Hi! Our research group studies how children react to a robot that talks and gestures, and we need one to take to youth events. It's a radio-controlled humanoid show robot on wheels: an operator in the same hall drives it, moves its body, head and arms, and speaks through it. No camera or screen. One hand must hold out a 0.5 kg prop at least 450 mm from the shoulder; the other only has to point. We need just one robot, this year.

It should stand between 1.3 and 1.65 m tall, pass an 800 mm clear doorway, take no more than 900 mm of floor length with the arms in, and weigh under 80 kg so two of us can get it into a van. Walking pace, at least 1 m/s, on flat hall floors with taped cables up to 5 mm high. The supply is 24 V, good for 650 W, with 3 hours of show per charge. We own a 24 V, 2 A charger with a three-pin XLR plug and want to keep using it. Indoor use only.

Children will lean on it: 80 N sideways at the shoulders must not tip it. We must be able to stop it at once, from the transmitter and by hand at the robot, and it must not roll away or drop an arm when the power goes. Places that trap fingers should be shut in. Electronics and batteries have to be reachable at the venue. Keep materials and bought parts under about €7,000. We'll build it in our own small metalworking shop with two part-time technicians, and there's no money for hard tooling that makes one part once.

---

**What a hall full of children asks**

The governing cases are an 80 N push at shoulder height, a prop held at arm's length, a small wheel meeting a taped cable, and loss of power in any pose. I set a mass budget of 61.5 kg. The lighter robot tips more easily, so I use that figure for tipping, and 70 kg for driving.

**Decisions**

1. **Two driven wheels in front, two castors behind.** A self-balancing base falls when it is switched off. A single rear castor is simpler, but with the centre of mass about 225 mm behind the axle (an estimate) the tipping line passes only 127 mm from it: 603 N x 0.127 m = 77 N m, or 68 N at the 1,132 mm shoulder. Two castors 480 mm apart, even swivelled inward, leave 236 mm and 142 N m. The worst lean, with the arms out, takes about 29 N m of that, so it tips at about 100 N. The lower plate's tail therefore spreads to 560 mm.

2. **Scooter wheels and worm gearmotors.** The 400 mm tyres turn at 57 rpm: 0.4 x π x 57 / 60 = 1.2 m/s. The 80 mm castors set the torque: in reverse, when they turn toward the axle, a 5 mm cable needs about 183 N, or 18 N m per wheel, against 22 rated. Each axle, 17 mm of C45, runs in two pillow blocks. With about 400 N on one wheel, 53 mm outside the outer bearing, it sees 21 N m and 44 MPa. A coupling floating on two crossed bolts keeps misalignment out of the gearbox. Spring-applied brakes hold the wheels without power.

3. **Sealed lead batteries, placed low.** Lithium would save mass but costs more, and the mass does useful work near the floor. Two 12 V 17 Ah units between the plates feed the wheels; two of 7 Ah on the waist feed the body. Each pack has an XLR charging socket.

4. **A sideways lean from a wiper motor.** It is cheap, and its worm holds without power. A 13:26 chain turns 9 N m into about 17. The 70 N m peak pulls the chain with 70 / 0.0395 = 1,770 N, so a gusset and a jack screw back the motor. Lean is ±12°; switches act at 13° and a 10 mm hardened pin lands at 15°.

5. **A torso turn that gives way.** An 80 N shove on the left arm, 294 mm out, makes 24 N m. A clutch in the pinion slips at 2 x 0.38 x 690 N x 17 mm = 9 N m, which is 18 on the torso, and spares the worm motor. A sensor then resets the zero.

6. **A welded spine, cranked forward.** A 40 x 3 tube carries a 6 mm shoulder beam, stiffened by a web and two gussets. The crank moves the spine 40 mm ahead of the turning axis, so the neck's servo fits behind it and the head stands close to that axis.

7. **Arms moved by self-locking screws.** Geared motors on the shoulder axes would need brakes or worms of their own. A 750 N actuator behind the chest has at least 19 mm of leverage, at the -20° end: 14 N m. With the arm level it has 32 mm and 24 N m; arm and prop need about 9. The right elbow's 250 N actuator keeps 25 mm or more: 6.3 N m against about 4. The left arm only points, so a winch on the beam works its elbow by cord and keeps the motor's weight off the arm.

8. **A claw with one servo.** Its fingers are geared together. At 2 N m each presses with about 14 N, 70 mm from its pivot; at a friction of 0.3 that holds 8 N, against the prop's 5. The tips, 96 mm out, meet with about 10 N, and with 16 N at the servo's limit of 3 N m. Bare plates would put that on a child's finger through 3 mm edges, so a soft rubber sleeve on each tip's pin stands 2 mm proud of them.

9. **A chest that opens like a case.** Two ABS shells carry aluminium rims with hinges and catches. Electronics sit on a tray in the back, loudspeakers and lamps in the lid, which opens to 100°.

**Making one of everything without hard tooling**

- Plates, webs, brackets, palm, fingers: laser-cut 6061 or 5052, flat or with simple bends. Small pieces are tumbled; large ones get a 0.3 mm chamfer on their cut edges.
- Posts, axles, hubs, shafts, housings: turned; bearing seats that must align in one piece are bored in one chucking where possible.
- Spine, arms, rails, levers: sawn tube; the spine's mitres locate it on the welding jig.
- Hangers, shoulder blocks, tongues, claw block: milled from plate or bar.
- Turn gears: turned and hobbed C45.
- Chest shells: vacuum-formed ABS with 3° draft and 10 mm edges.
- Head bowls: spun 5052, hence round. Hair: bent wire.
- Visor, mouth, pointer, gear guard, stop cover: printed PA12, for shapes that would otherwise need moulds.
- Bought: wheels, castors, motors, actuators, servos, bearings, chain, batteries, controllers, radio, case fittings.

**Leads across moving joints**

- Drive and body rails are fused at 60 A and 30 A.
- The stop loop passes the radio's relay, a button on the back 890 mm up, and both brake-release switches. Opening it cuts every drive and applies the brakes.
- Free loops between chest and waist follow the turn. Leads to the lid run along its hinge and only twist.
- Arm and head leads climb inside the spine.

**Order of assembly and service**

1. Weld stands, upright and battery frame to the lower plate; fit wheel drives, axles, castors, posts, switchgear and drive batteries.
2. Thread the lean joint on its shaft, screw it to the deck, fit the deck, then the wheels.
3. Build waist, turn drive and welded spine together, lower them on their hangers, close and tension the chain.
4. Add shoulders and actuators, then head, arms and chest.
5. Plug in the drive batteries last, and test with the wheels raised.

For service, the drive batteries are unplugged, their clamp bar is slackened from below and rises on springs, and they lift over their frame and slide out sideways. The lid bares the electronics.

**Check against the brief**

- Height 1.3 to 1.65 m: met, 1,470 mm over the hair.
- 800 mm doorway: met, 632 mm over the tyres. The claw's lead loops out on the right and makes it about 770, so tie it in first.
- Length 900 mm: met, 772 mm with the castors trailing.
- Mass under 80 kg: met by estimate. The pieces add up to about 70 kg, 14% over my own budget.
- 1 m/s: met, 1.2. Cables of 5 mm: met on torque; grip to be tested.
- 0.5 kg at 450 mm: met, at 514 mm.
- 80 N push: met by calculation, about 100 N; to be tested, since the centre of mass is estimated.
- 24 V, 650 W: met; that is 27 A, and the two fused rails are laid out for 40 A and 30 A.
- 3 hours: to be tested. The packs hold 408 Wh for driving and 168 Wh for the body, so the mean draws must stay below 136 W and 56 W even at full capacity.
- Existing charger: open until you confirm that it is made for sealed lead batteries and that its plug joins the third pin to minus, which blocks driving. It charges one pack at a time, at least 12 hours for both.
- Stop from transmitter and robot: met for the cut-off, as relay and button each open the loop. That the castors stay down isn't shown: the brakes' 2 x 35 N m / 0.2 m = 350 N lifts them if the centre of mass lies above 603 N x 0.225 m / 350 N = 0.39 m. Its height must be worked out before release, and the brakes weakened if need be.
- Holding without power: wheels (350 N against an 80 N push, both hand levers down), waist, shoulders and right elbow met by brakes, worms and screws; left elbow, head, wrist and claw rely on gear friction, to be tested.
- Finger traps: missed. Gear mesh and lean stop are covered, but the chain runs open, the lean motor's plate closes on the deck as the waist leans, the tyres turn close beside the deck's edge, and the elbows, shoulder levers and claw are exposed. Before the robot leaves the workshop they must be guarded. The shape of the covers has still to be worked out: they must clear the tyres, 12° of lean each way, 120° of swing at the shoulders, 130° at the elbows, and the leads. The model has none of these guards. The claw's tips stay open to grip and close on soft pads, but their squeeze has still to be measured, also before the robot leaves the workshop. An attendant must still keep hands away from the claw.
- Access at the venue: met; chest electronics through the lid, drive batteries from the side, body batteries under two straps, wheel controller and fuses between the open plates.
- Indoor use: met; the robot isn't sealed against water.
- Driving, moving and speaking by radio: met in parts, with 14 channels for 12 drives and a wireless microphone; range and loudness to be tested.
- Own shop, no hard tooling: shells and bowls need forms, for which wood will do. Which processes your shop can't do must still be asked.
- €7,000: not costed; the parts list must be priced before anything is ordered. Lead batteries, the wiper motor, scooter wheels and shapes without hard tooling serve it.

Other trade-offs: the worst lean, with the arms out, needs an estimated 29 N m, above the motor's continuous 17 but below its peak, and only while moving. Neck and wrist have no hard stops yet and need them, as an overrun would wind up their leads. With the right arm down, the controller limits the claw's opening so that it clears the chest. The wheels have no encoders, so the operator steers by eye.

design.py (build123d, millimetres) builds the pieces and their assembly, and ends with product, the parts list, where each made piece names the folder of its shop programs. Its other words: bodies: what moves as one, the first standing still; joins: how the copies of a body hold; joints: a tree, each at 0 in the pose drawn; stops: copies that meet at the end of a range; loops: pins that close a linkage; couples: gears, screws, belts and cables; rolls: how it runs on the floor; cables: drawn only; order: each copy with the way it comes from, and how far; show: about six seconds of the product at work; along: threaded on before the wire is fixed; bends: pressed aside as the other moves; yearly: how many are made in a year; spec: the ratings, loads, sizes and flows of such a product; drives: what moves each axis; tools: tool points with their payload. Part 1 of 6:

FILE: design.py
"""Radio-controlled humanoid show robot on two scooter wheels. Its left is +x, its front -y, its wheel axle y = 0."""
import re
from functools import cache
from math import acos, asin, atan2, cos, degrees, hypot, pi, radians, sin, tan

from build123d import *


# ---------------------------------------------------------------- sizes
TURN_POSE, PAN_POSE, NOD_POSE, WRIST_POSE = 1.5, 4, 12, 10
SWING = {1: 0, -1: 28}  # shoulders; 1 is the left side, -1 the right
FLEX = {1: 97, -1: 83}  # elbows
FINGER_POSE = {1: 46, -1: 1}
# Ranges, degrees
LEAN_RANGE, TURN_RANGE, PAN_RANGE, NOD_RANGE, WRIST_RANGE = 12, 45, 70, 15, 90
SWING_RANGE, FLEX_RANGE = (-20, 100), (0, 130)
# The pads on the claw's tips touch at -32; the servo, its current limited, drives on to squeeze. With the shoulder below 10 it opens only to -20, clear of the chest and its hinges
CLAW_RANGE = (-33, 0)
LEAN_STOP, TURN_STOP = 15, 50  # where metal meets metal if a drive overruns

# Wheels: 110/65-10 tyres on 10 inch rims
TYRE_D, TYRE_W, TRACK, RIM_D, RIM_W, TREAD_PITCHES = 400, 110, 522, 254, 78, 15
AXLE_Z, AXLE_D, AXLE_START = TYRE_D / 2, 17, 151
HUB_LENGTH, HUB_FLANGE, HUB_PILOT, WHEEL_PCD, DISC_T = 44, 12, 40, 70, 4
HUB_END = TRACK / 2 + DISC_T
KEY_W, KEYWAY_W, KEY_SUNK, AXLE_KEY, CAP_D, CAP_T = 5, 4.97, 3, 25, 36, 6  # DIN 6885 keys, tight (P9) in their shafts
PILLOW_X, PILLOW_H, PILLOW_W, PILLOW_HOLES, PILLOW_FOOT = (178, 208), 24, 18, 63, 7  # KP003 pillow blocks
COUPLING_X, COUPLING_LENGTH, COUPLING_W, CROSS_SCREWS = 133, 35, 25, (142, 160)
COUPLING_BORE, PILLOW_SHIM = 18, 1

# Chassis
CHASSIS_T, PLATE_T, FLOOR_Z, DECK_Z = 8, 10, 112, 305  # two thicknesses, and the heights of the upper faces
CHASSIS_W, CHASSIS_FRONT, CHASSIS_KNEE = 400, -65, 195
CHASSIS_REAR, TAIL_W = 535, 132
EDGE_BREAK = 0.3  # chamfer on the cut edges of pieces too large to tumble, left to their programs
POST_D, FRONT_POST, REAR_POST = 25, (158, 100), (62, 485)
POST_LENGTH = DECK_Z - CHASSIS_T - FLOOR_Z
SPARE_HOLES = [(-84, 55), (-67, 162), (0, -37), (68, 42), (105, 29), (107, -51)]
STAND_X, STAND_END, STAND_LENGTH, STAND_Z = 153, 218, 90, AXLE_Z - PILLOW_H - PILLOW_SHIM
STAND_H = STAND_Z - PLATE_T - FLOOR_Z
GEARBOX_X, GEARBOX_W, WORM_DROP, GEARBOX_FOOT, FOOT_LUG = 93, 72, 37, 39, 8
RAIL, RAIL_WALL, RAIL_LENGTH = 20, 2, 100
MOTOR_D, MOTOR_START, MOTOR_END = 80, 60, 248
RELEASE_W, RELEASE_T, RELEASE_REACH, RELEASE_THROW, RELEASE_STOP = 12, 3, 70, 45, 28  # hand levers of the brakes
MICRO, MICRO_HOLES, MICRO_FOOT = (20, 10, 6.4), 9.5, 2.5  # V4 micro switch: its size, and the spacing and height of its holes
BLADE_FREE, BLADE_PRESSED, BRAKE_SWITCH_AT = 4.5, 0.9, (12, 14.5)  # the rise of its leaf, which trips at 1.6
CONTROLLER = (46, 95, 145)
CONTROLLER_Y, UPRIGHT_T, TIE_Z = -20, 6, 185
BATTERY, BATTERY_Y, BATTERY_RIM, FRAME_T, BAR_T = (77, 181, 167), 352, 24, 5, 8  # 12 V 17 Ah
LINER_T, BAR_W, BAR_PAD_T = 3, 24, 2  # rubber that takes up the scatter of the batteries' cases
BATTERY_WINDOW, T_BAR, POWER_PLUG, POWER_PITCH = (55, 140), (24, 6), (34, 13, 14), 16
LIFT_WIRE, LIFT_D, LIFT_COILS, LIFT_FREE, LIFT_FITTED = 1, 9, 8, 30, 20  # springs of the battery bar
WINDOW_W, WINDOW_Y = 74, (70, 235)  # air for the motors
CONTACTOR_Y, FUSE_AT, SWITCHGEAR_HOLES = 150, (158, 205), 60  # fuses are reached from behind the wheels
OUTRIGGER_W, OUTRIGGER_DEPTH, OUTRIGGER_ROOT = 560, 70, 15
CASTOR_X, CASTOR_Y, CASTOR_D, CASTOR_TRAIL, CASTOR_HOLES = 240, CHASSIS_REAR - OUTRIGGER_DEPTH / 2, 80, 32, (60, 45)
SOCKET_AT, BUSH_AT, BUSH_D = (-28, 512), (30, 468), 18
XLR_CUTOUT, XLR_BARREL, XLR_HOLES = 24, 23.6, [(9.5, 12), (-9.5, -12)]  # D-size panel socket

# Waist
LEAN_Z, WAIST_Z, WAIST_W, WAIST_FRONT, WAIST_REAR = 361, 440, 220, 250, 490
WAIST_UNDER = WAIST_Z - PLATE_T
FOOT_W, FOOT_T, FOOT_FRONT, FOOT_REAR, FOOT_SCREW_X, FOOT_SCREW_Y = 152, 8, 317, 450, 60, (345, 395)
PEDESTAL_T, PEDESTAL_Y, PEDESTAL_SCREW = 12, (355, 445), 25  # rear faces
PEDESTAL_DROP = LEAN_Z - DECK_Z - FOOT_T
HANGER_T, HANGER_W, HANGER_SCREW, PIVOT_D, PIVOT_RING = 20, 66, 20, 20, 3
HANGER_Y = (PEDESTAL_Y[0] + PIVOT_RING + HANGER_T, PEDESTAL_Y[1] - PEDESTAL_T - PIVOT_RING - HANGER_T)  # inner faces
LEAN_PIN, LEAN_PIN_R, LEAN_PIN_OUT, HORN_R, NOTCH_R, SWITCH_AT = (10, 40), 33, 6, 41, 25, (22, 23)  # the lean's stop and limit switches
COVER_T, COVER_WALL, COVER_PLAY, COVER_DROP, COVER_HOOD, COVER_SCREW, COVER_LEAD = 11, 2, 0.3, 22, 44, (26, -14), 16
SENSOR_GAP, SENSOR_HOLES, SENSOR_CLIP_AT = 3, 28, (62, 452)
SENSOR_Y = PEDESTAL_Y[1] + COVER_T + SENSOR_GAP + PLATE_T
CHAIN_PITCH, ROLLER_D, TOOTH_W, BIG_TEETH, SMALL_TEETH, CHAIN_LINKS = 9.525, 6.35, 5.3, 26, 13, 42  # 06B chain
SPROCKET_HUB, SPROCKET_PINS = 8, 48
SPROCKET_Y = PEDESTAL_Y[0] - PEDESTAL_T - SPROCKET_HUB  # rear face of the teeth
WIPER_AT, WIPER_PCD, WIPER_Y, MOTOR_PLATE_T = (-101.5, 389), 50.8, 312, 6
WIPER_SHAFT_D, WIPER_KEY, SMALL_HUB = 14, 28, (28, 24)
MOTOR_PLATE_X, MOTOR_PLATE_Z, MOTOR_PLATE_SPARES = (-147, -59), 350, [(-70, 414), (-137, 361)]
MOTOR_GUSSET = (50, 70)  # seen edge-on
WIPER_WASHER, JACK_AHEAD, JACK_PAD, JACK_LENGTH = (6.4, 18, 1.6), 8, WIPER_PCD / 2 + 7, 16  # the chain's adjustment
TURN_Y, HOUSING_D, HOUSING_TOP, HOUSING_FLANGE, HOUSING_PCD = 300, 46, 498, 4, 59
HOUSING_FOOT = WAIST_UNDER - HOUSING_FLANGE
GEAR_MODULE, GEAR_TEETH, PINION_TEETH, GEAR_W, GEAR_BOSS, PINION_HUB, BACKLASH = 1.5, 72, 36, 10, 2, 8, 0.15
GEAR_Z, PINION_X = HOUSING_FOOT - GEAR_BOSS - GEAR_W, GEAR_MODULE * (GEAR_TEETH + PINION_TEETH) / 2
GEAR_FLATS, HEX_PLAY = 19, 0.03  # the gear sits on a hexagon
CLUTCH_D, CLUTCH_BARREL, CLUTCH_FLATS, CLUTCH_PITCH, CLUTCH_TOP, CLUTCH_PLATE_T = 40, 16, 13, 1, 15, 2  # slip clutch in the pinion
PINION_WEB, LINING_BORE, LINING_T, CLUTCH_NUT = (3, 6.5), 28, 1, (22, 4)
DISC_SPRING, DISC_SPRING_FITTED = (31.5, 16.3, 0.8), 1.05  # DIN 2093 C 31.5, 1.85 high when free
CENTRE_SENSOR = (8, 30)
STOP_PIN_D, STOP_PIN_LENGTH, STOP_PIN_OUT, STOP_PIN_R = 5, 14, 5, 45
NIP_X, NIP_W, NIP_FLOOR, NIP_GAP, NIP_SCREW = (42, 68), 68, 2.5, 1.5, (56, 29)  # guard of the gears' mesh
TAB_W, TAB_T, TAB_Y, TAB_Z, TAB_REACH, TAB_BEND = 42, 4, 255, 373, 85, 5
TURN_MOTOR_H = 28
BODY_BATTERY, BODY_BATTERY_Y = (151, 65, 94), 438  # 12 V 7 Ah
CRADLE_W, CRADLE_T, CRADLE_H, CRADLE_BEND, CRADLE_SCREW = 60, 3, 30, 4, 60
STRAP_X, STRAP_W, STRAP_T, STRAP_FOOT = 77, 20, 1.5, 16
RELAY_AT, RELAY_HOLES = (74, 362), 56
WAIST_PORT, WAIST_PORT_D, BODY_SOCKET_AT = (46, 387), 22, (-52, 371)

# Spine and shoulders
TUBE_D, SPINE_WALL, KINK_Z, CRANK_ANGLE, CRANK_LENGTH, COLLAR_LENGTH = 40, 3, 517, 30, 80, 34
SPINE_Y, SPINE_FOOT = TURN_Y - CRANK_LENGTH * sin(radians(CRANK_ANGLE)), KINK_Z + CRANK_LENGTH * cos(radians(CRANK_ANGLE))
SPINE_PORTS = ((850, 20), (1103, 16), (1126, 14))  # height and diameter
RIB_T, RIB_Z, RIB_SCREW, RIB_PIN = 12, (770, 930), 55, (4, 10)
SPINE_PILOT, SPINE_GROMMET = 16, 7
STOP_Y, STOP_Z, STOP_HOLE = 350, 890, 22.5  # the stop button, on the back at a hand's height
STOP_W, STOP_T, STOP_REACH, STOP_H, STOP_BEND = 90, 3, 40, 66, 4  # its bracket
SHOULDER_Y, SHOULDER_Z, ARM_X = 310, 1132, {1: 294, -1: 270}
BLOCK_D, BLOCK_LENGTH, BLOCK_X, BLOCK_SCREW = 38, 34, (108, 214), 14
BEAM_Z, BEAM_T, BEAM_W, BEAM_FRONT, WING_FRONT, BEAM_REAR = SHOULDER_Z + BLOCK_D / 2, 6, 496, 236, 272, 378
BEAM_TOP = BEAM_Z + BEAM_T
WEB_W, WEB_H, WEB_Y = 270, 38, 346
GUSSET_H = 26
SHAFT_D, SHAFT_END_D, SHAFT_WAIST = 20, 16, {1: 28, -1: 23}
LEVER_X, LEVER, LEVER_WALL, LEVER_REACH, LEVER_TAIL, LEVER_DIP, LEVER_PIN, CHEEK_T = 86, 25, 3, 56, 14, 8, (38, 27), 3
ACTUATOR_Y, ACTUATOR_W, ACTUATOR_TOP, LUG_W, RAM = 275, 36, 225, 12, (24, 10, 240)
RAM_EYE, BEAM_NOTCH = 22, 22
RADIO, RADIO_Y, RADIO_HOLES, CLIP_AT, WEB_CLIP_AT = (112, 40, 130), 322, 70, (52, 300), (-65, 1124)
WINCH_AT, WINCH_D, WINCH_H, WINCH_HOLES, BOWDEN_X, BOWDEN_W = (152, 352), 30, 92, 22, 172, 28
WINCH_PLUG, WINCH_PLUG_X = (16, 20, 18), 192
DRUM_D, WIRE_D, WIRE_Z, BRACKET_DROP, BRACKET_SCREWS, DRUM_BUSH, ADJUSTER_OUT = 14, 1.5, 1122, 12, 21, (8, 12), 4

# Chest
CHEST_W, CHEST_H, CHEST_R, CHEST_Z, CHEST_Y, LID_DEPTH = 280, 385, 22, 777, 154, 34
BACK_DEPTH, SHELL_WALL, SHELL_DRAFT, SHELL_EDGE, SHELL_GAP = 80, 2.75, 3, 10, 0.5
CHEST_BACK = CHEST_Y + BACK_DEPTH
RIM_T, RIM_H, RIM_PLAY, SEAM_Y = 5, 12, 0.25, 160
RIM_X, RIM_Y = CHEST_W / 2 + RIM_PLAY + RIM_T, CHEST_H / 2 + RIM_PLAY + RIM_T
HINGE_Y, CATCH_Y, HANDLE_Y, TIE_BAR_X = 90, 131, 52, (-112, -58)
LID_OPEN, CATCH_OPEN, LEAF_T, LEAF_SCREWS = 100, 24, 2.5, 18
PANEL, PANEL_T, PANEL_SCREW, PANEL_EYE = (236, 338), 1.5, (11, 159), (104, 76)
SPEAKER_D, SPEAKER_CUTOUT, SPEAKER_PCD, SPEAKER_FLANGE, SPEAKER_Y = 128, 94, 112, 4, (73, -87)
LAMP_AT, LAMP_PITCH, LIGHT_BOARD, LIGHT_SCREW, LIGHT_SPACER, PCB_T = (83, -7), 17, (60, 68), (25, 28), 2, 1.6
TRAY, TRAY_T = (250, 352), 4
DRIVER_AT = [(-84, y) for y in (-82, -35, 21, 67)]
AMPLIFIER_AT, MIC_AT, CONVERTER_AT, BUS_AT, CONTROL_AT = (-62, 118), (72, 112), (76, 35), (5, -148), (74, -80)
CONTROL_BOARD, CONTROL_HOLES, CONTROL_SPACER = (96, 76), (86, 66), 7
CONTROL_PLUGS = {"claw": (-29, 32), "neck": (-14, 32), "supply": (0, 25), "head": (16, 32), "lamps": (31, 32), "radio": (41, 10),
                 "drivers": (41, -12), "trunk": (-22, -31), "relay": (-2, -31), "stop": (11, -31), "lean": (26, -31)}
CHEST_PORTS = [(0, SPINE_PORTS[0][0] - CHEST_Z, 25), (-32, -34, 14), (32, -28, 14), (82, -152, 25), (-62, -158, 14), (32, 74, 14)]

# Arms
ARM_WALL, UPPER_ARM, HEAD_W, HEAD_TOP, HEAD_NECK, TUBE_TOP, SPIGOT = 2, 190, 18, 17, 16, 20, 10
SPIGOT_D = TUBE_D - 2 * ARM_WALL - 0.4
FORK_LENGTH, FORK_GAP, FORK_THROAT, FORK_CORNER, FORK_SEAT, FORK_FLAT = 54, 15.2, 51, 5.5, 14, 18.5
FORK_FLARE, FORK_FLARE_ANGLE, ELBOW_PIN_D, ELBOW_PIN_FOOT, ELBOW_PIN_SLOT = 14, 15, 12, 10.5, (2, 1.5)
ELBOW_BUSH, BUSH_FLANGE, BUSH_SUNK = (14, 7), (20, 1), 0.5  # flanged wrapped bush 12 x 14 x 7
TONGUE_T, TONGUE_W, TONGUE_LENGTH, PULLEY_D, PULLEY_H, PLUG_T = 14, 24, 46, 30, 3.5, 5
FOREARM_START, LEFT_FOREARM, RIGHT_FOREARM, TOE_IN = TONGUE_LENGTH + PLUG_T, 292, 160, 7
CRANK_R, CRANK_SET, ANCHOR_AT, ANCHOR_T, EYE_W, SLEEVE_D, SLEEVE_FLANGE = 60, 33, (55, 25), 6, 10, 8, 2
PIVOT_SPACER, PIN_SPACER = (24, 19), (20, 16)
ELBOW_MOTOR = (4, -30, 32)  # place and diameter
SLOT_W, SLOT_LENGTH, GUARD_S, GRIP_S = 20, 66, 276, 240
BARREL_RISE, BARREL_HEIGHT, BARREL_NOSE, NOZZLE_LENGTH = 31, 90, 52, 98
GUARD_SCREW_RISE, GUARD_SCREW_X, GUARD_RIVET_RISE = 80, 9.5, 70
NOZZLE_SPIGOT = 24
WRIST_FLOOR, WRIST_LIP, WRIST_SCREW_S, WRIST_MOTOR, WRIST_HOLES, WRIST_SET_S = 126, 4, 152, (25, 62), 17, 136
WRIST_END, WRIST_REAR_SEAT = RIGHT_FOREARM + WRIST_LIP, 141
WRIST_PILOT = 7  # the motor's pilot
PALM_S, PALM_T, PALM_SCREW, FINGER_X, FINGER_T, FINGER_LENGTH, FINGER_KNEE = 215, 6, 8, 20, 3, 96, (-30, 50)
FINGER_MODULE, FINGER_TEETH = 2, 20
FINGER_PAD = (5.9, 18, 35)  # soft sleeves on the pins of the tips: bore, diameter and length
SERVO, SERVO_TAIL, HORN_Z, HORN_HOLES, TAIL_HOLES = (24, 45, 30), 33, 18, 14, 12  # bus servo
FINGER_S = PALM_S + PALM_T + SERVO_TAIL
PAD_S = FINGER_S + SERVO[1] - SERVO_TAIL + 0.5

# Neck and head
NECK_Y, NECK_SERVO_Z, NECK_COLLAR, NECK_PCD = WEB_Y - SERVO_TAIL, 1123, (45, 15), 38
NOD_Z, CHIN, NECK_HOLE = 1228, 47, 52
OLDHAM_D, OLDHAM_T, OLDHAM_TONGUE, OLDHAM_GAP, OLDHAM_PLAY = 22, 5, (7, 3), 0.4, 0.05
CHANNEL_W, CHANNEL_FLOOR, CIRCLIP_ROOM = 4, 5.5, 29  # the head's lead lies in a channel of the neck post
BOWL_T, LIP_R, LIP_END = 1.5, 6, 20
JAW = (27, 36, 52, 228, 80)  # flat radius, then two arcs: radius and the slope that each reaches
CROWN = (12, 63, 66, 260, 78)
CROWN_TILT, CROWN_AT = 16, (4, 102)  # middle of the crown's rim, from the nod axis
JAW_SCREW_SLOPE, EYE_X, EYE_Z, EYE_Y, EYE_D = 78, 31, 89, -78, 10
VISOR_LAND = 2  # the square land inside the visor's upper rim
MOUTH_SLOPE, MOUTH_W, MOUTH_H, MOUTH_T, MOUTH_SCREW = 67, 90, 11, 2, 27
HAIRS, HAIR_D, HAIR_SLOPE, HAIR_ROOT, HAIR_STEM, HAIR_R, HAIR_BEND, HAIR_TIP = 9, 4, 60, 4, 10, 38, 175, 20

# Threads
PITCH = {2: 0.4, 2.5: 0.45, 3: 0.5, 4: 0.7, 5: 0.8, 6: 1, 8: 1.25, 16: 2}
CORE = {2: 1.6, 2.5: 2.05, 3: 2.5, 4: 3.3, 5: 4.2, 6: 5, 8: 6.8}
CLEAR = {2: 2.4, 2.5: 2.9, 3: 3.4, 4: 4.5, 5: 5.5, 6: 6.6, 8: 9}
BEARINGS = {"6204": (20, 47, 14), "6802": (15, 24, 5), "6803": (17, 26, 5), "6804": (20, 32, 7), "6805": (25, 37, 7)}

# Interference of bearing rings in their seats and on their journals; play on journals that are clamped, and on those that are glued
TIGHT, JOURNAL, SLIDING, GLUED = 0.01, 0.01, 0.015, 0.04

# ---------------------------------------------------------------- features
X, Y, Z = Vector(1, 0, 0), Vector(0, 1, 0), Vector(0, 0, 1)
SIDES = (1, -1)
BASE = (Align.CENTER, Align.CENTER, Align.MIN)
CUT = Mode.SUBTRACT


def stand(at, up=Z, x=None):
    """A place at a point, with its z along up."""
    return Plane(origin=at, z_dir=up, x_dir=x).location


def facing(x, y, z):
    """A place whose z looks forward and whose y looks up."""
    return stand((x, y, z), -Y, X)


def spot(place, x, y, z):
    """Where a point of a place lies."""
    return (place * Pos(x, y, z)).position


def way(place, direction):
    """Where a direction of a place points."""
    return spot(place, *direction) - place.position


def polar(r, angle):
    return r * cos(radians(angle)), r * sin(radians(angle))


def circle_of(d, count, start=0):
    return [polar(d / 2, start + 360 * k / count) for k in range(count)]


def corners(w, h, x=0, y=0):
    return [(x + i * w / 2, y + j * h / 2) for i in SIDES for j in SIDES]


def mirrored(half):
    """An outline from its +x half."""
    return [*half, *[(-x, y) for x, y in reversed(half)]]


def outline(points, radius=0, plane=Plane.XY):
    """A sketch of a polygon with rounded corners."""
    area = sum(a[0] * b[1] - a[1] * b[0] for a, b in zip(points, [*points[1:], points[0]]))
    with BuildSketch(plane) as sketch:
        Polygon(*(points if area > 0 else points[::-1]), align=None)
        if radius:
            fillet(sketch.vertices(), radius)
    return sketch.sketch


def link(*eyes):
    """A sketch of a flat link through eyes (x, y, radius)."""
    with BuildSketch() as sketch:
        for x, y, r in eyes:
            with Locations((x, y)):
                Circle(r)
        for (x0, y0, r0), (x1, y1, r1) in zip(eyes, eyes[1:]):
            heading, spread = degrees(atan2(y1 - y0, x1 - x0)), degrees(acos((r0 - r1) / hypot(x1 - x0, y1 - y0)))
            ends = ((x0, y0, r0, -1), (x1, y1, r1, -1), (x1, y1, r1, 1), (x0, y0, r0, 1))
            Polygon(*[Vector(x, y) + Vector(polar(r, heading + s * spread)) for x, y, r, s in ends], align=None)
    return sketch.sketch


def block(x, y, z, mode=Mode.ADD, radius=0):
    """A box between the limits x, y and z, its upright edges rounded."""
    points = [(x[0], y[0]), (x[1], y[0]), (x[1], y[1]), (x[0], y[1])]
    extrude(outline(points, radius, Plane.XY.offset(min(z))), abs(z[1] - z[0]), dir=Z, mode=mode)


def span(size, middle=0):
    return middle - size / 2, middle + size / 2


def boss(at, along, d, length, mode=Mode.ADD):
    """A cylinder that starts at a point."""
    with Locations(stand(at, along)):
        Cylinder(d / 2, length, align=BASE, mode=mode)


def steps(start, *lands, edge=0.5, bore=False):
    """The outline (diameter, z) of a turned piece or its bore from lands (diameter, z of its end), with chamfered edges."""
    points, sign = [], -1 if bore else 1
    for k, (d, end) in enumerate(lands):
        before, after = (lands[i][0] if 0 <= i < len(lands) else d - sign * 99 for i in (k - 1, k + 1))
        first, last = (min(edge, sign * (d - other) / 4, (end - start) / 3) for other in (before, after))
        points += [(d - sign * 2 * first, start), (d, start + first)] if first > 0 else [(d, start)]
        points += [(d, end - last), (d - sign * 2 * last, end)] if last > 0 else [(d, end)]
        start = end
    return points


def turn(outside, inside=None, mode=Mode.ADD):
    """Revolves an outline about z; a third number in a point is the radius of the arc that reaches it."""
    points = [*outside, *reversed(inside or [(0, outside[0][1]), (0, outside[-1][1])])]
    with BuildSketch(Plane.XZ) as section:
        with BuildLine():
            for a, b in zip(points, [*points[1:], points[0]]):
                if len(b) > 2:
                    RadiusArc((a[0] / 2, a[1]), (b[0] / 2, b[1]), -b[2])
                elif a[:2] != b[:2]:
                    Line((a[0] / 2, a[1]), (b[0] / 2, b[1]))
        make_face()
    revolve(section.sketch.faces(), Axis.Z, mode=mode)


def hole(at, along, d, depth, **more):
    return {"at": tuple(at), "along": tuple(along), "d": d, "depth": depth, **more}


def clear(at, along, m, thick):
    return hole(at, along, CLEAR[m], thick + 1)


def sunk(at, along, m, thick):
    """Clearance and countersink for an ISO 10642 screw."""
    return hole(at, along, CLEAR[m], thick + 1, countersink=round(2.24 * m, 2))


def tapped(at, along, m, length, through=False):
    length += 2.5 * PITCH[m] * through
    return hole(at, along, CORE[m], length + 2 * PITCH[m], tap=m, tap_depth=length)


def reamed(at, along, d, depth):
    return hole(at, along, round(d - 0.2, 1), depth + 1, ream=d)


def drill(holes):
    """Cuts drilled, reamed, tapped and countersunk holes, each with the drill's point."""
    bits = []
    for h in holes:
        r, core = h.get("tap", h.get("ream", h["d"])) / 2, h["d"] / 2
        mouth = h.get("countersink", 0) / 2
        points = [(0, -0.5), (mouth + 0.5, -0.5), (r, mouth - r)] if mouth else [(0, -h.get("above", 0)), (r, -h.get("above", 0))]
        if r != core:
            full = h.get("tap_depth", h["depth"] - 0.5)
            points += [(r, full), (core, full)]
        points += [(core, h["depth"]), (0, h["depth"] + core / tan(radians(h.get("angle", 118) / 2)))]
        section = Face(Wire.make_polygon([(x, 0, z) for x, z in points]))
        bits.append(stand(h["at"], h["along"]) * Solid.revolve(section, 360, Axis.Z))
    add(bits, mode=CUT)


def sockets(holes):
    """The tapped holes of a bought unit, for its entry in the parts list."""
    return [{"male": False, "d": h["tap"], "pitch": PITCH[h["tap"]], "from": h["at"], "to": tuple(Vector(h["at"]) + Vector(h["along"]) * h["tap_depth"])} for h in holes]


def involute(module, count, backlash, teeth=None):
    """A sketch of a 20 degree spur gear, or of some of its teeth; tooth 0 points along x."""
    pitch_r = module * count / 2
    base_r, root_r, tip_r = pitch_r * cos(radians(20)), pitch_r - 1.25 * module, pitch_r + module
    inv = lambda r: degrees(tan(acos(base_r / r)) - acos(base_r / r))
    half = lambda r: degrees((pi * module / 2 - backlash) / 2 / pitch_r) + inv(pitch_r) - inv(max(r, base_r))
    low = max(root_r, base_r)
    flank = (low, (low + tip_r) / 2, tip_r)
    teeth, step = teeth or range(count), 360 / count
    with BuildSketch() as sketch:
        with BuildLine():
            for k in teeth:
                for s in SIDES:
                    ThreePointArc(*[polar(r, k * step + s * half(r)) for r in flank])
                    if low > root_r:
                        Line(polar(root_r, k * step + s * half(low)), polar(low, k * step + s * half(low)))
                ThreePointArc(*[polar(tip_r, k * step + s * half(tip_r)) for s in (-1, 0, 1)])
                gap = ((k * step + half(low)), (k + 1 if k + 1 in teeth else teeth[0] + count) * step - half(low))
                ThreePointArc(*[polar(root_r, a) for a in (gap[0], sum(gap) / 2, gap[1])])
        make_face()
    return sketch.sketch


def angle_section(reach, height, thick, bend):
    """A sketch of a bent bracket: its floor runs along y, its leg along z."""
    with BuildSketch(Plane.YZ) as section:
        Polygon((0, 0), (reach, 0), (reach, thick), (thick, thick), (thick, height), (0, height), align=None)
        for corner, radius in (((0, 0), bend + thick), ((thick, thick), bend)):
            fillet(section.vertices().sort_by_distance((*corner, 0))[0], radius)
    return section.sketch


def keyway(start, end, radius=AXLE_D / 2):
    """Cuts a DIN 6885 keyway into the +y side of a shaft along z."""
    with BuildSketch(Plane((0, radius - KEY_SUNK, (start + end) / 2), Z, Y)) as slot:
        SlotOverall(end - start, KEYWAY_W)
    extrude(slot.sketch, KEY_W, mode=CUT)


def seat_d(number):
    return BEARINGS[number][1] - TIGHT


def journal_d(number, fit=JOURNAL):
    return BEARINGS[number][0] + fit


KEY_TOP = AXLE_D / 2 + KEY_W - KEY_SUNK + 0.3


# ---------------------------------------------------------------- standard parts
FLATS = {2.5: 5, 3: 5.5, 4: 7, 5: 8, 6: 10, 8: 13, 16: 24}
NUT_H = {3: 2.4, 4: 3.2, 6: 5.2, 8: 6.8, 16: 14.8}
LOCK_NUT_H = {3: 4, 4: 5, 6: 7, 8: 9.2}
SOCKET_HEAD = {2: (3.8, 1.5), 2.5: (4.5, 2), 3: (5.5, 2.5), 4: (7, 3), 5: (8.5, 4), 6: (10, 5), 8: (13, 6)}
BUTTON_HEAD = {3: 5.7, 4: 7.6, 5: 9.5, 6: 10.5}
HEX_HEAD = {6: 4, 8: 5.3}


def hexagon(flats, z0, z1, mode=Mode.ADD):
    with BuildSketch(Plane.XY.offset(z0)) as sketch:
        RegularPolygon(flats / 2, 6, major_radius=False)
    extrude(sketch.sketch, z1 - z0, dir=Z, mode=mode)


@cache
def make_standard(name):
    """A screw, nut, washer, rod or dowel, by its standard name."""
    kind, d, length = re.fullmatch(r"(\w+) M?([\d.]+)x?([\d.]*)", name).groups()
    d, length = float(d), float(length or 0)
    shank = [(0.8 * d, -length), (d, 0.1 * d - length)]
    with BuildPart() as part:
        if kind == "ISO4762":
            head, key = SOCKET_HEAD[d]
            turn([*shank, (d, 0), (head, 0), (head, 0.9 * d), (0.9 * head, d)])
            hexagon(key, 0.45 * d, d, CUT)
        elif kind == "ISO7380":
            turn([*shank, (d, 0), (BUTTON_HEAD[d], 0), (BUTTON_HEAD[d], 0.08 * d), (0.85 * d, 0.55 * d, d)])
            hexagon(0.62 * d, 0.2 * d, 0.55 * d, CUT)
        elif kind == "ISO10642":
            turn([*shank, (d, -0.62 * d), (2.24 * d, 0)])
            hexagon(0.62 * d, -0.44 * d, 0, CUT)
        elif kind == "ISO4017":
            turn([*shank, (d, 0)])
            hexagon(FLATS[d], 0, HEX_HEAD[d])
        elif kind == "ISO4026":
            turn([*shank, (d, 0)])
            hexagon(d / 2, -0.4 * length, 0, CUT)
        elif kind == "TAPPING":
            turn([(0.2 * d, -length), (d, 0.8 * d - length), (d, 0), (1.9 * d, 0), (1.9 * d, 0.4 * d), (1.25 * d, 0.83 * d)])
            for x, y in ((d, 0.2 * d), (0.2 * d, d)):
                block(span(x), span(y), (0.4 * d, d), CUT)
        elif kind == "ROD":
            turn(steps(-length, (d, 0)))
        elif kind == "ISO2338":
            turn(steps(0, (d, length), edge=0.1 * d))
        elif kind == "ISO7089":
            turn([(1.875 * d, 0), (1.875 * d, 3)], [(d + 1, 0), (d + 1, 3)])
        else:
            hexagon(FLATS[d], 0, d / 2 if kind == "ISO4035" else NUT_H[d])
            if kind == "ISO10511":
                boss((0, 0, 0), Z, 0.94 * FLATS[d], LOCK_NUT_H[d])
            boss((0, 0, 0), Z, d, 2 * d, CUT)
    return part.part


@cache
def make_spring_pin(d, length):
    """ISO 8750; it is drawn over its hole's size, as it springs against it."""
    with BuildPart() as part:
        turn(steps(0, (d + 0.08, length), edge=0.1 * d), [(d / 2, 0), (d / 2, length)])
    return part.part


@cache
def make_dowel(d, length):
    """ISO 8734, m6."""
    with BuildPart() as part:
        turn(steps(0, (d + TIGHT, length), edge=0.1 * d))
    return part.part


@cache
def make_ring(bore, outside, width):
    """A bought spacer, washer or lining."""
    with BuildPart() as part:
        turn([(outside, 0), (outside, width)], [(bore, 0), (bore, width)])
    return part.part


@cache
def make_race(number, ring):
    """The inner or the outer ring of a deep-groove ball bearing."""
    bore, outside, width = BEARINGS[number]
    split = bore + 0.32 * (outside - bore)
    with BuildPart() as part:
        if ring == "inner":
            turn([(split, 0), (split, width)], steps(0, (bore, width), edge=0.3, bore=True))
        else:
            turn(steps(0, (outside, width), edge=0.3), [(split + 0.6, 0), (split + 0.6, width)])
    return part.part


@cache
def make_key(length):
    with BuildPart() as part:
        with BuildSketch():
            SlotOverall(length, KEY_W)
        extrude(amount=KEY_W)
    return part.part


# ---------------------------------------------------------------- chassis
CHASSIS = mirrored([(CHASSIS_W / 2, CHASSIS_FRONT), (CHASSIS_W / 2, CHASSIS_KNEE), (TAIL_W / 2, CHASSIS_REAR)])
POSTS = [(s * x, y) for x, y in (FRONT_POST, REAR_POST) for s in SIDES]
CLAMP_Y = span(BATTERY[1] + BATTERY_RIM)
FLOOR_POST_HOLES = [sunk((x, y, 0), Z, 8, CHASSIS_T) for x, y in POSTS]
FLOOR_RAIL_HOLES = [tapped((x, y, CHASSIS_T), -Z, 6, CHASSIS_T, True) for s in SIDES for x, y in corners(2 * GEARBOX_FOOT, 2 * GEARBOX_FOOT, s * GEARBOX_X)]
FLOOR_CASTOR_HOLES = [tapped((x, y, 0), Z, 6, CHASSIS_T, True) for s in SIDES for x, y in corners(*CASTOR_HOLES, s * CASTOR_X, CASTOR_Y)]
FLOOR_CLAMP_HOLES = [clear((0, BATTERY_Y + y, 0), Z, 6, CHASSIS_T) for y in CLAMP_Y]
SWITCHGEAR_SCREWS = [(x, CONTACTOR_Y) for x in span(SWITCHGEAR_HOLES)] + corners(2 * FUSE_AT[0], SWITCHGEAR_HOLES, y=FUSE_AT[1])
FLOOR_SWITCH_HOLES = [tapped((x, y, CHASSIS_T), -Z, 5, CHASSIS_T, True) for x, y in SWITCHGEAR_SCREWS]
FLOOR_HOLES = FLOOR_POST_HOLES + FLOOR_RAIL_HOLES + FLOOR_CASTOR_HOLES + FLOOR_CLAMP_HOLES + FLOOR_SWITCH_HOLES


@cache
def make_floor_plate():
    """Its tail spreads to carry a castor behind each wheel"""
    with BuildPart() as part:
        extrude(outline(CHASSIS, 3), CHASSIS_T)
        block(span(OUTRIGGER_W), span(OUTRIGGER_DEPTH, CASTOR_Y), (0, CHASSIS_T), radius=10)
        roots = part.edges().filter_by(Axis.Z).filter_by_position(Axis.Y, *span(1, CASTOR_Y - OUTRIGGER_DEPTH / 2)).filter_by_position(Axis.X, *span(CHASSIS_W))
        fillet(roots, OUTRIGGER_ROOT)
        for s in SIDES:
            block(span(WINDOW_W, s * GEARBOX_X), WINDOW_Y, (0, CHASSIS_T), CUT, 15)
            block(span(BATTERY_WINDOW[0], s * BATTERY[0] / 2), span(BATTERY_WINDOW[1], BATTERY_Y), (0, CHASSIS_T), CUT, 10)
        drill(FLOOR_HOLES)
    return part.part


FOOT_SCREWS = [(s * FOOT_SCREW_X, y) for y in FOOT_SCREW_Y for s in SIDES]
DECK_POST_HOLES = [sunk((x, y, CHASSIS_T), -Z, 8, CHASSIS_T) for x, y in POSTS]
DECK_FOOT_HOLES = [tapped((x, y, CHASSIS_T), -Z, 6, CHASSIS_T, True) for x, y in FOOT_SCREWS]
DECK_SOCKET_HOLES = [tapped((SOCKET_AT[0] + x, SOCKET_AT[1] + y, CHASSIS_T), -Z, 3, CHASSIS_T, True) for x, y in XLR_HOLES]
DECK_HOLES = DECK_POST_HOLES + DECK_FOOT_HOLES + DECK_SOCKET_HOLES + [sunk((x, y, CHASSIS_T), -Z, 4, CHASSIS_T) for x, y in SPARE_HOLES]


@cache
def make_deck():
    with BuildPart() as part:
        extrude(outline(CHASSIS, 3), CHASSIS_T)
        for at, d in ((SOCKET_AT, XLR_CUTOUT), (BUSH_AT, BUSH_D)):
            boss((*at, 0), Z, d, CHASSIS_T, CUT)
        drill(DECK_HOLES)
    return part.part


POST = steps(0, (POST_D, POST_LENGTH))
POST_HOLES = [tapped((0, 0, 0), Z, 8, 20), tapped((0, 0, POST_LENGTH), -Z, 8, 20)]


@cache
def make_post():
    with BuildPart() as part:
        turn(POST)
        drill(POST_HOLES)
    return part.part


RAIL_HOLES = [clear((0, y, RAIL / 2), -Z, 6, RAIL) for y in span(2 * GEARBOX_FOOT)]


@cache
def make_rail():
    with BuildPart() as part:
        with BuildSketch(Plane.XZ):
            Rectangle(RAIL, RAIL)
            Rectangle(RAIL - 2 * RAIL_WALL, RAIL - 2 * RAIL_WALL, mode=CUT)
        extrude(amount=RAIL_LENGTH / 2, both=True)
        drill(RAIL_HOLES)
    return part.part


@cache
def make_stand_web():
    with BuildPart() as part:
        block(span(STAND_LENGTH), (0, STAND_H), (0, PLATE_T))
    return part.part


@cache
def make_stand_gusset():
    web, relief = STAND_X + PLATE_T, 9
    with BuildPart() as part:
        points = [(web + relief, 0), (CHASSIS_W / 2 - 2, 0), (STAND_END - 2, STAND_H), (web + relief, STAND_H), (web, STAND_H - relief), (web, relief)]
        extrude(outline(points), PLATE_T)
    return part.part


STAND_HOLES = [clear((x, y, PLATE_T), -Z, 6, PLATE_T) for x in PILLOW_X for y in span(PILLOW_HOLES)]


@cache
def make_stand_top():
    with BuildPart() as part:
        block((STAND_X, STAND_END), span(STAND_LENGTH), (0, PLATE_T), radius=2)
        drill(STAND_HOLES)
    return part.part


@cache
def make_pillow_shim():  # peeled after welding, until the axle lies in line with the gearbox's shaft
    with BuildPart() as part:
        block(span(PILLOW_W), span(85), (0, PILLOW_SHIM))
        for y in span(PILLOW_HOLES):
            boss((0, y, 0), Z, 7, PILLOW_SHIM, CUT)
    return part.part


UPRIGHT_HOLES = [clear((CONTROLLER[1] / 2, h, UPRIGHT_T), -Z, 4, UPRIGHT_T) for h in (30, 115)]


@cache
def make_upright():
    """Carries the wheel controller and takes its heat."""
    with BuildPart() as part:
        block((10, CONTROLLER[1]), (0, CONTROLLER[2] - 3), (0, UPRIGHT_T))
        drill(UPRIGHT_HOLES)
    return part.part


@cache
def make_battery_frame():
    with BuildPart() as part:
        with BuildSketch():
            RectangleRounded(2 * BATTERY[0] + BATTERY_RIM, BATTERY[1] + 2 * BATTERY_RIM, 6)
            Rectangle(2 * (BATTERY[0] + LINER_T), BATTERY[1] + 2 * LINER_T, mode=CUT)
            with Locations(*[(0, y) for y in CLAMP_Y]):
                Circle(CLEAR[6] / 2, mode=CUT)
        extrude(amount=FRAME_T)
    return part.part


@cache
def make_battery_liner():
    with BuildPart() as part:
        with BuildSketch():
            Rectangle(2 * (BATTERY[0] + LINER_T), BATTERY[1] + 2 * LINER_T)
            Rectangle(2 * BATTERY[0], BATTERY[1], mode=CUT)
        extrude(amount=FRAME_T)
    return part.part


@cache
def make_battery_pad():
    with BuildPart() as part:
        block(span(BAR_W), span(BATTERY[1]), (0, BAR_PAD_T))
    return part.part


BAR_HOLES = [tapped((0, y, 0), Z, 6, BAR_T, True) for y in CLAMP_Y]


@cache
def make_battery_bar():  # slackened from under the floor, it rises on its springs; the unplugged batteries lift over their frame and slide out sideways
    with BuildPart() as part:
        block(span(BAR_W), span(BATTERY[1] + 2 * BATTERY_RIM), (0, BAR_T), radius=6)
        drill(BAR_HOLES)
    return part.part


@cache
def make_lifting_spring():
    with BuildPart() as part:
        turn([(LIFT_D, 0), (LIFT_D, LIFT_FITTED)], [(LIFT_D - 2 * LIFT_WIRE, 0), (LIFT_D - 2 * LIFT_WIRE, LIFT_FITTED)])
    return part.part


# ---------------------------------------------------------------- wheel drive
COUPLING_CROSS = [hole(side * COUPLING_W / 2 + Z * (x - COUPLING_X), -side, 6.1, COUPLING_W + 1) for side, x in zip((X, Y), CROSS_SCREWS)]
COUPLING_HOLES = [hole((0, 0, 0), Z, COUPLING_BORE, COUPLING_LENGTH + 1), *COUPLING_CROSS]


@cache
def make_coupling():
    """Floats on its two bolts, which lie at right angles: each shaft can slide half a millimetre along its own."""
    with BuildPart() as part:
        block(span(COUPLING_W), span(COUPLING_W), (0, COUPLING_LENGTH))
        drill(COUPLING_HOLES)
    return part.part


AXLE = steps(AXLE_START, (AXLE_D - 0.02, PILLOW_X[1] + PILLOW_W / 2), (22, HUB_END - HUB_LENGTH), (AXLE_D - 0.02, HUB_END - 0.5))
AXLE_KEYWAY = span(AXLE_KEY, HUB_END - HUB_LENGTH / 2)
AXLE_HOLES = [tapped((0, 0, HUB_END - 0.5), -Z, 8, 17), hole((0, AXLE_D / 2, CROSS_SCREWS[1]), -Y, 6.1, AXLE_D + 1)]


@cache
def make_axle():
    with BuildPart() as part:
        turn(AXLE)
        keyway(*AXLE_KEYWAY)
        drill(AXLE_HOLES)
    return part.part


HUB = steps(DISC_T - HUB_LENGTH, (36, -HUB_FLANGE), (WHEEL_PCD + 20, 0), (HUB_PILOT - 0.1, DISC_T))
HUB_BORE = steps(DISC_T - HUB_LENGTH, (AXLE_D, DISC_T), bore=True)
HUB_HOLES = [tapped((x, y, 0), -Z, 8, HUB_FLANGE, True) for x, y in circle_of(WHEEL_PCD, 4, 45)]


@cache
def make_hub():
    with BuildPart() as part:
        turn(HUB, HUB_BORE)
        block(span(KEY_W), (0, KEY_TOP), (DISC_T - HUB_LENGTH, DISC_T), CUT)
        drill(HUB_HOLES)
    return part.part


CAP = steps(0, (CAP_D, CAP_T))
CAP_HOLES = [sunk((0, 0, CAP_T), -Z, 8, CAP_T)]


@cache
def make_shaft_cap():
    with BuildPart() as part:
        turn(CAP)
        drill(CAP_HOLES)
    return part.part


def tyre_section(inset):
    """The tyre's filled section, inset from its skin; x is the radius."""
    crown, side, shoulder, bead = TYRE_D / 2 - inset, TYRE_W / 2 - inset, TYRE_D / 2 - 36, RIM_W / 2 - inset
    with BuildSketch(Plane.XZ) as sketch:
        with BuildLine():
            ThreePointArc((shoulder, -side), (crown, 0), (shoulder, side))
            for s in SIDES:
                ThreePointArc((shoulder, s * side), (shoulder - 15, s * (side - 4)), (RIM_D / 2 + 14, s * bead))
            Polyline((RIM_D / 2 + 14, -bead), (RIM_D / 2, -bead), (RIM_D / 2, bead), (RIM_D / 2 + 14, bead))
        make_face()
    return sketch.sketch


@cache
def make_tyre():
    """Tread of chevrons: on each side a long groove that crosses the crown, then a short one."""
    pitch, slant, crown, grooves = 360 / TREAD_PITCHES, 29, TYRE_D / 2, []
    for side, share, reach, depth in ((1, 0.1, -26, 3), (1, 0.6, 16, 3), (-1, 0.37, -14, 3.8), (-1, 0.87, 16, 3.8)):
        with BuildPart() as cutter:
            with BuildSketch(Plane.XZ):
                with Locations((crown - 16, side * (reach + 45))):
                    Rectangle(42, 90)
                with Locations((crown - depth - 68, 0)):
                    Circle(68, mode=CUT)
            extrude(amount=1.25, both=True)
        grooves += [Rot(0, 0, pitch * (k + share)) * Rot(side * slant, 0, 0) * cutter.part for k in range(TREAD_PITCHES)]
    with BuildPart() as part:
        revolve(tyre_section(0).faces(), Axis.Z)
        revolve(tyre_section(9).faces(), Axis.Z, mode=CUT)
        add(grooves, mode=CUT)
    return part.part


@cache
def make_wheel_rim():
    seat, half = RIM_D, RIM_W / 2
    with BuildPart() as part:
        turn([(seat + 26, -half - 3), (seat + 26, -half), (seat, -half), (seat, half), (seat + 26, half), (seat + 26, half + 3)],
             [(seat - 6, -half - 3), (seat - 6, 0), (HUB_PILOT, 0), (HUB_PILOT, DISC_T), (seat - 6, DISC_T), (seat - 6, half + 3)])
        with Locations((0, 0, DISC_T)):
            with PolarLocations(WHEEL_PCD / 2, 4, 45):
                Hole(CLEAR[8] / 2, DISC_T)
            with PolarLocations(85, 6):
                Hole(22, DISC_T)
    return part.part


@cache
def make_pillow_block():
    with BuildPart() as part:
        extrude(outline([(-27, -PILLOW_H), (27, -PILLOW_H), (22, 3), (-22, 3)]), PILLOW_W / 2, both=True)
        Cylinder(23, PILLOW_W)
        block(span(85), (-PILLOW_H, PILLOW_FOOT - PILLOW_H), span(PILLOW_W))
        taper = [(-PILLOW_H, PILLOW_W / 2), (PILLOW_FOOT - PILLOW_H, PILLOW_W / 2), (PILLOW_H, PILLOW_W / 2 - 3)]
        extrude(outline([*taper, *[(y, -z) for y, z in reversed(taper)]], plane=Plane.YZ), 50, both=True, mode=Mode.INTERSECT)
        Cylinder(12.7, PILLOW_W, mode=CUT)
        for x in span(PILLOW_HOLES):
            boss((x, -PILLOW_H, 0), Y, 7, PILLOW_FOOT, CUT)
            boss((x, PILLOW_FOOT - PILLOW_H, 0), Y, 12, 20, CUT)
    return part.part


INSERT_HOLES = [tapped((0, 12.5, PILLOW_W / 2 + 3), -Y, 3, 5)]


@cache
def make_pillow_insert():
    with BuildPart() as part:
        turn([(25, -PILLOW_W / 2), (25, PILLOW_W / 2 + 5.9)], [(AXLE_D, -PILLOW_W / 2), (AXLE_D, PILLOW_W / 2 + 5.9)])
        drill(INSERT_HOLES)
    return part.part

@cache
def make_gearbox():
    """Foot-mounted worm reducer, the worm under the wheel; the origin is on the output axis."""
    sole, body = FLOOR_Z + RAIL - AXLE_Z, 48
    with BuildPart() as part:
        block(span(body), span(84), (-WORM_DROP - 21, 43))
        fillet(part.edges().filter_by(Axis.X).group_by(Axis.Z)[-1], 26)
        with BuildSketch(Plane.YZ) as fins:
            with Locations((0, 33)):
                RectangleRounded(92, 32, 15)
        for x in range(-16, 17, 8):
            extrude(Pos(x, 0, 0) * fins.sketch, 1.8, both=True)
        boss((0, 0, 43), Z, 13, 10)
        with BuildSketch(Plane.YZ) as side_plate:
            add(outline(mirrored([(45, sole), (45, 40)])))
            fillet(side_plate.vertices().group_by(Axis.Y)[-1], 28)
        for s in SIDES:
            extrude(Pos(s * body / 2, 0, 0) * side_plate.sketch, 3, both=True)
            boss((s * body / 2, 0, 0), s * X, 68, 6)
            boss((s * body / 2, 0, 0), s * X, 56, (GEARBOX_W - body) / 2)
            for y, z in circle_of(46, 4, 45):
                boss((s * GEARBOX_W / 2, y, z), s * X, 7, 2)
            leg = [(s * body / 2, -12), (s * (body / 2 + 9), -12), (s * (GEARBOX_FOOT + 9), sole + FOOT_LUG), (s * body / 2, sole + FOOT_LUG)]
            extrude(outline(leg, plane=Plane.XZ), 30, both=True)
            block(sorted((s * body / 2, s * (GEARBOX_FOOT + 10))), span(96), (sole, sole + FOOT_LUG), radius=4)
        block(span(40), (-47, -42), span(42, -WORM_DROP))
        boss((0, -47, -WORM_DROP), -Y, 17, 5)
        block(span(36), (-43.5, -42), (-12, 14))
        for x, z in corners(28, 30, y=-WORM_DROP):
            boss((x, -47, z), -Y, 6, 2.5)
            boss((x, -49.5, z), Y, 2.5, 1.5, CUT)
        boss((0, 42, -WORM_DROP), Y, 44, MOTOR_START - 50)
        boss((0, MOTOR_START - 8, -WORM_DROP), Y, MOTOR_D + 4, 8)
        for x, y in corners(2 * GEARBOX_FOOT, 2 * GEARBOX_FOOT):
            boss((x, y, sole), Z, CLEAR[6], FOOT_LUG, CUT)
        boss((-GEARBOX_W, 0, 0), X, AXLE_D + 0.2, 2 * GEARBOX_W, CUT)
    return part.part


MOTOR_LENGTH = MOTOR_END - MOTOR_START
BRAKE_SWITCH_HOLES = {s: [tapped((s * x, BRAKE_SWITCH_AT[1], MOTOR_LENGTH), -Z, 2, 8) for x in span(MICRO_HOLES, BRAKE_SWITCH_AT[0])] for s in SIDES}
WHEEL_MOTOR_HOLES = BRAKE_SWITCH_HOLES[1] + BRAKE_SWITCH_HOLES[-1]


@cache
def make_wheel_motor():  # brushed motor with its brake
    length, beside = MOTOR_LENGTH, degrees(asin((RELEASE_W / 2 + 2) / RELEASE_STOP))
    with BuildPart() as part:
        turn(steps(0, (MOTOR_D, length - 38), (MOTOR_D - 10, length), edge=3))
        for s in SIDES:
            boss((0, 0, length - 55), s * X, 14, MOTOR_D / 2 + 4)
        block(span(24), (-MOTOR_D / 2 - 12, 0), span(30, 70), radius=3)
        for x, y in mirrored([polar(RELEASE_STOP, a) for a in (beside, -RELEASE_THROW - beside)]):
            boss((x, y, length), Z, 4, RELEASE_T + 1)
        boss((0, 0, length), -Z, 8.1, 10, CUT)
        drill(WHEEL_MOTOR_HOLES)
    return part.part


@cache
def make_brake_lever():  # lifted, from behind the wheel, its cam holds the brake off and its switch opens the stop loop: the robot can be pushed, but not driven
    with BuildPart() as part:
        extrude(Pos(0, 0, 0.2) * link((0, 0, RELEASE_W / 2), (RELEASE_REACH, 0, RELEASE_W / 2)), RELEASE_T, dir=Z)
        boss((0, 0, RELEASE_T), -Z, 8, RELEASE_T + 9.9)
    return part.part


@cache
def make_gearbox_shaft():
    with BuildPart() as part:
        turn(steps(GEARBOX_X - GEARBOX_W / 2 - 5, (AXLE_D - 0.02, AXLE_START - 1)))
        boss((-AXLE_D, 0, CROSS_SCREWS[0]), X, 6.1, 2 * AXLE_D, CUT)
    return part.part


@cache
def make_castor_plate():
    with BuildPart() as part:
        block(span(CASTOR_HOLES[0] + 16), span(CASTOR_HOLES[1] + 16), (-3, 0), radius=6)
        boss((0, 0, -3), -Z, 50, 5)
        boss((0, 0, -8), -Z, 12, 6)
        boss((0, 0, -14), -Z, 20, 2)
        for x, y in corners(*CASTOR_HOLES):
            boss((x, y, 0), -Z, CLEAR[6], 3, CUT)
    return part.part


CASTOR_DROP = FLOOR_Z - CHASSIS_T - CASTOR_D / 2


@cache
def make_castor_fork():
    with BuildPart() as part:
        boss((0, 0, -8.1), -Z, 52, 5.8)
        leg = outline([(-18, -12), (20, -12), (CASTOR_TRAIL + 12, -CASTOR_DROP - 9), (CASTOR_TRAIL - 10, -CASTOR_DROP - 9)], plane=Plane.YZ)
        for s in SIDES:
            extrude(Pos(s * 16, 0, 0) * leg, 1.5, both=True)
        boss((-19, CASTOR_TRAIL, -CASTOR_DROP), X, 10, 38)
        boss((0, 0, 0), -Z, 12.2, 14, CUT)
    return part.part


@cache
def make_castor_wheel():
    with BuildPart() as part:
        turn(steps(-14.3, (22, -13), (CASTOR_D, 13), (22, 14.3), edge=4), [(10.1, -14.3), (10.1, 14.3)])
    return part.part


# ---------------------------------------------------------------- bought electrics of the chassis
CONTROLLER_HOLES = [tapped((CONTROLLER[0] / 2, *h["at"][:2]), -X, 4, 8) for h in UPRIGHT_HOLES]


@cache
def make_wheel_controller():
    with BuildPart() as part:
        block(span(CONTROLLER[0]), (0, CONTROLLER[1]), (0, CONTROLLER[2]), radius=2)
        block(span(40), (CONTROLLER[1], CONTROLLER[1] + 10), (88, 140))  # terminals
        for z in (48, 112):
            boss((-CONTROLLER[0] / 2, 10, z), -X, 7, 3)
        drill(CONTROLLER_HOLES)
    return part.part


@cache
def make_cable_tie():
    half, rear = CONTROLLER[0] / 2, CONTROLLER[1]
    with BuildPart() as part:
        block((-half - 1.3, half + UPRIGHT_T + 1.3), (-1.3, rear + 1.3), span(5), radius=1.3)
        block((12, 20), (-6, 0), span(7))
        block((-half, half + UPRIGHT_T), (0, rear), span(7), CUT)
    return part.part


BATTERY_SOCKET = stand((BATTERY[0] / 2 + POWER_PLUG[2] + 2, 0, BATTERY[2] + T_BAR[1] - 3 - POWER_PLUG[1] / 2), X, Y)
PLUG_BODY = 28


@cache
def make_drive_battery():  # an insulating T-bar covers both poles and leads them to a socket that looks outward
    side, top, mouth = BATTERY[0] / 2, BATTERY[2] + T_BAR[1], BATTERY_SOCKET.position
    with BuildPart() as part:
        block(span(BATTERY[0]), span(BATTERY[1]), (0, BATTERY[2]), radius=3)
        block((side - T_BAR[0], side), span(BATTERY[1]), (BATTERY[2], top), radius=3)
        block((side - T_BAR[0], mouth.X), span(POWER_PLUG[0] + 6), span(POWER_PLUG[1] + 6, mouth.Z))
        block((mouth.X - POWER_PLUG[2], mouth.X), span(POWER_PLUG[0]), span(POWER_PLUG[1], mouth.Z), CUT)
    return part.part


@cache
def make_battery_plug():
    with BuildPart() as part:
        block(span(POWER_PLUG[0] + 0.04), span(POWER_PLUG[1] + 0.04), (0.5 - POWER_PLUG[2], 0), radius=1)
        block(span(POWER_PLUG[0] + 3), span(POWER_PLUG[1] + 3), (0, PLUG_BODY), radius=2)
    return part.part


def flange(spacing, width, thick, m):
    """The mounting flange of a bought unit, with a hole at each end."""
    block(span(spacing + 3 * m), span(width), (0, thick), radius=2)
    for x in span(spacing):
        boss((x, 0, 0), Z, CLEAR[m], thick, CUT)


@cache
def make_contactor():  # its studs are under rubber boots
    with BuildPart() as part:
        flange(SWITCHGEAR_HOLES, 30, 3, 5)
        turn(steps(0, (46, 52), edge=3))
        for y in span(24):
            boss((0, y, 52), Z, 15, 16)
    return part.part


@cache
def make_fuse_holder():  # its cover closes over the studs and the fuse
    with BuildPart() as part:
        flange(SWITCHGEAR_HOLES, 24, 3, 5)
        block(span(48), span(24), (0, 24), radius=3)
        block(span(50), span(26), (20, 36), radius=4)
    return part.part


@cache
def make_fuse_block():
    with BuildPart() as part:
        flange(SWITCHGEAR_HOLES, 30, 3, 5)
        block(span(48), span(30), (0, 30), radius=3)
        for x in span(24):
            block(span(19, x), (15, 20), span(5, 18))
    return part.part


@cache
def make_stop_button():  # 22 mm panel hole
    with BuildPart() as part:
        turn([(20, -42), (20, -20), (22, -20), (22, 0), (29, 0), (29, 8), (20, 8), (20, 18), (40, 18), (40, 24), (0, 31, 32)])
    return part.part


@cache
def make_stop_nut():
    with BuildPart() as part:
        hexagon(27, 0, 5)
        boss((0, 0, 0), Z, 22, 5, CUT)
    return part.part


@cache
def make_charge_socket():
    with BuildPart() as part:
        block(span(26), span(31), (0, 2), radius=3)
        boss((0, 0, 0), -Z, XLR_BARREL, 24)
        boss((0, 0, 2), -Z, 17, 14, CUT)
        for x, y in XLR_HOLES:
            boss((x, y, 0), Z, CLEAR[3], 2, CUT)
    return part.part


@cache
def make_grommet(d, wall):  # for a hole of that size in that wall
    with BuildPart() as part:
        turn(steps(-wall, (d + 0.3, 0), (d + 3, 1.5), edge=0.4), steps(-wall, (d - 3, 1.5), edge=0.4, bore=True))
    return part.part


# ---------------------------------------------------------------- waist
PEDESTAL_HOLES = [tapped((x, -PEDESTAL_DROP, PEDESTAL_T / 2), Y, 6, 15) for x in span(2 * PEDESTAL_SCREW)] + [reamed((0, 0, PEDESTAL_T), -Z, PIVOT_D, PEDESTAL_T)]
FOOT_PEDESTAL_HOLES = [sunk((x, y - PEDESTAL_T / 2, 0), Z, 6, FOOT_T) for y in PEDESTAL_Y for x in span(2 * PEDESTAL_SCREW)]
FOOT_HOLES = FOOT_PEDESTAL_HOLES + [clear((x, y, FOOT_T), -Z, 6, FOOT_T) for x, y in FOOT_SCREWS]


@cache
def make_waist_foot():
    with BuildPart() as part:
        block(span(FOOT_W), (FOOT_FRONT, FOOT_REAR), (0, FOOT_T), radius=2)
        drill(FOOT_HOLES)
    return part.part


PIN_CIRCLE = circle_of(SPROCKET_PINS, 4, 73)
FRONT_PEDESTAL_HOLES = PEDESTAL_HOLES + [reamed((x, y, PEDESTAL_T), -Z, 5, PEDESTAL_T) for x, y in PIN_CIRCLE]


@cache
def make_front_pedestal():
    with BuildPart() as part:
        with BuildSketch():
            Circle(HANGER_W / 2)
            Rectangle(HANGER_W, PEDESTAL_DROP, align=(Align.CENTER, Align.MAX))
        extrude(amount=PEDESTAL_T)
        drill(FRONT_PEDESTAL_HOLES)
    return part.part


SWITCH_HOLES = [tapped((s * SWITCH_AT[0], y, 0), Z, 2, 8) for s in SIDES for y in span(MICRO_HOLES, SWITCH_AT[1])]
COVER_SCREWS = mirrored([COVER_SCREW])
REAR_PEDESTAL_HOLES = PEDESTAL_HOLES + SWITCH_HOLES + [tapped((x, y, 0), Z, 3, PEDESTAL_T, True) for x, y in COVER_SCREWS]


def arch(width, radius, drop):
    """A sketch with a flat foot, straight sides and a round top."""
    x, y = polar(radius, degrees(acos(width / 2 / radius)))
    with BuildSketch() as sketch:
        with BuildLine():
            Polyline((-x, y), (-x, -drop), (x, -drop), (x, y))
            ThreePointArc((x, y), (0, radius), (-x, y))
        make_face()
    return sketch.sketch


@cache
def make_rear_pedestal():  # the hanger's pin swings in its notch and lands on a horn; its round top stays a finger's gap under the waist plate
    wall = [Vector(polar(r, 90 - LEAN_STOP)) + Vector(polar(LEAN_PIN[0] / 2, -LEAN_STOP)) for r in (NOTCH_R, 2 * HORN_R)]
    with BuildPart() as part:
        with BuildSketch():
            add(arch(HANGER_W, HORN_R, PEDESTAL_DROP))
            add(outline(mirrored([(p.X, p.Y) for p in wall]), 3), mode=CUT)
        extrude(amount=PEDESTAL_T)
        drill(REAR_PEDESTAL_HOLES)
    return part.part


COVER_HOLES = [sunk((x, y, COVER_T), -Z, 3, COVER_T) for x, y in COVER_SCREWS]
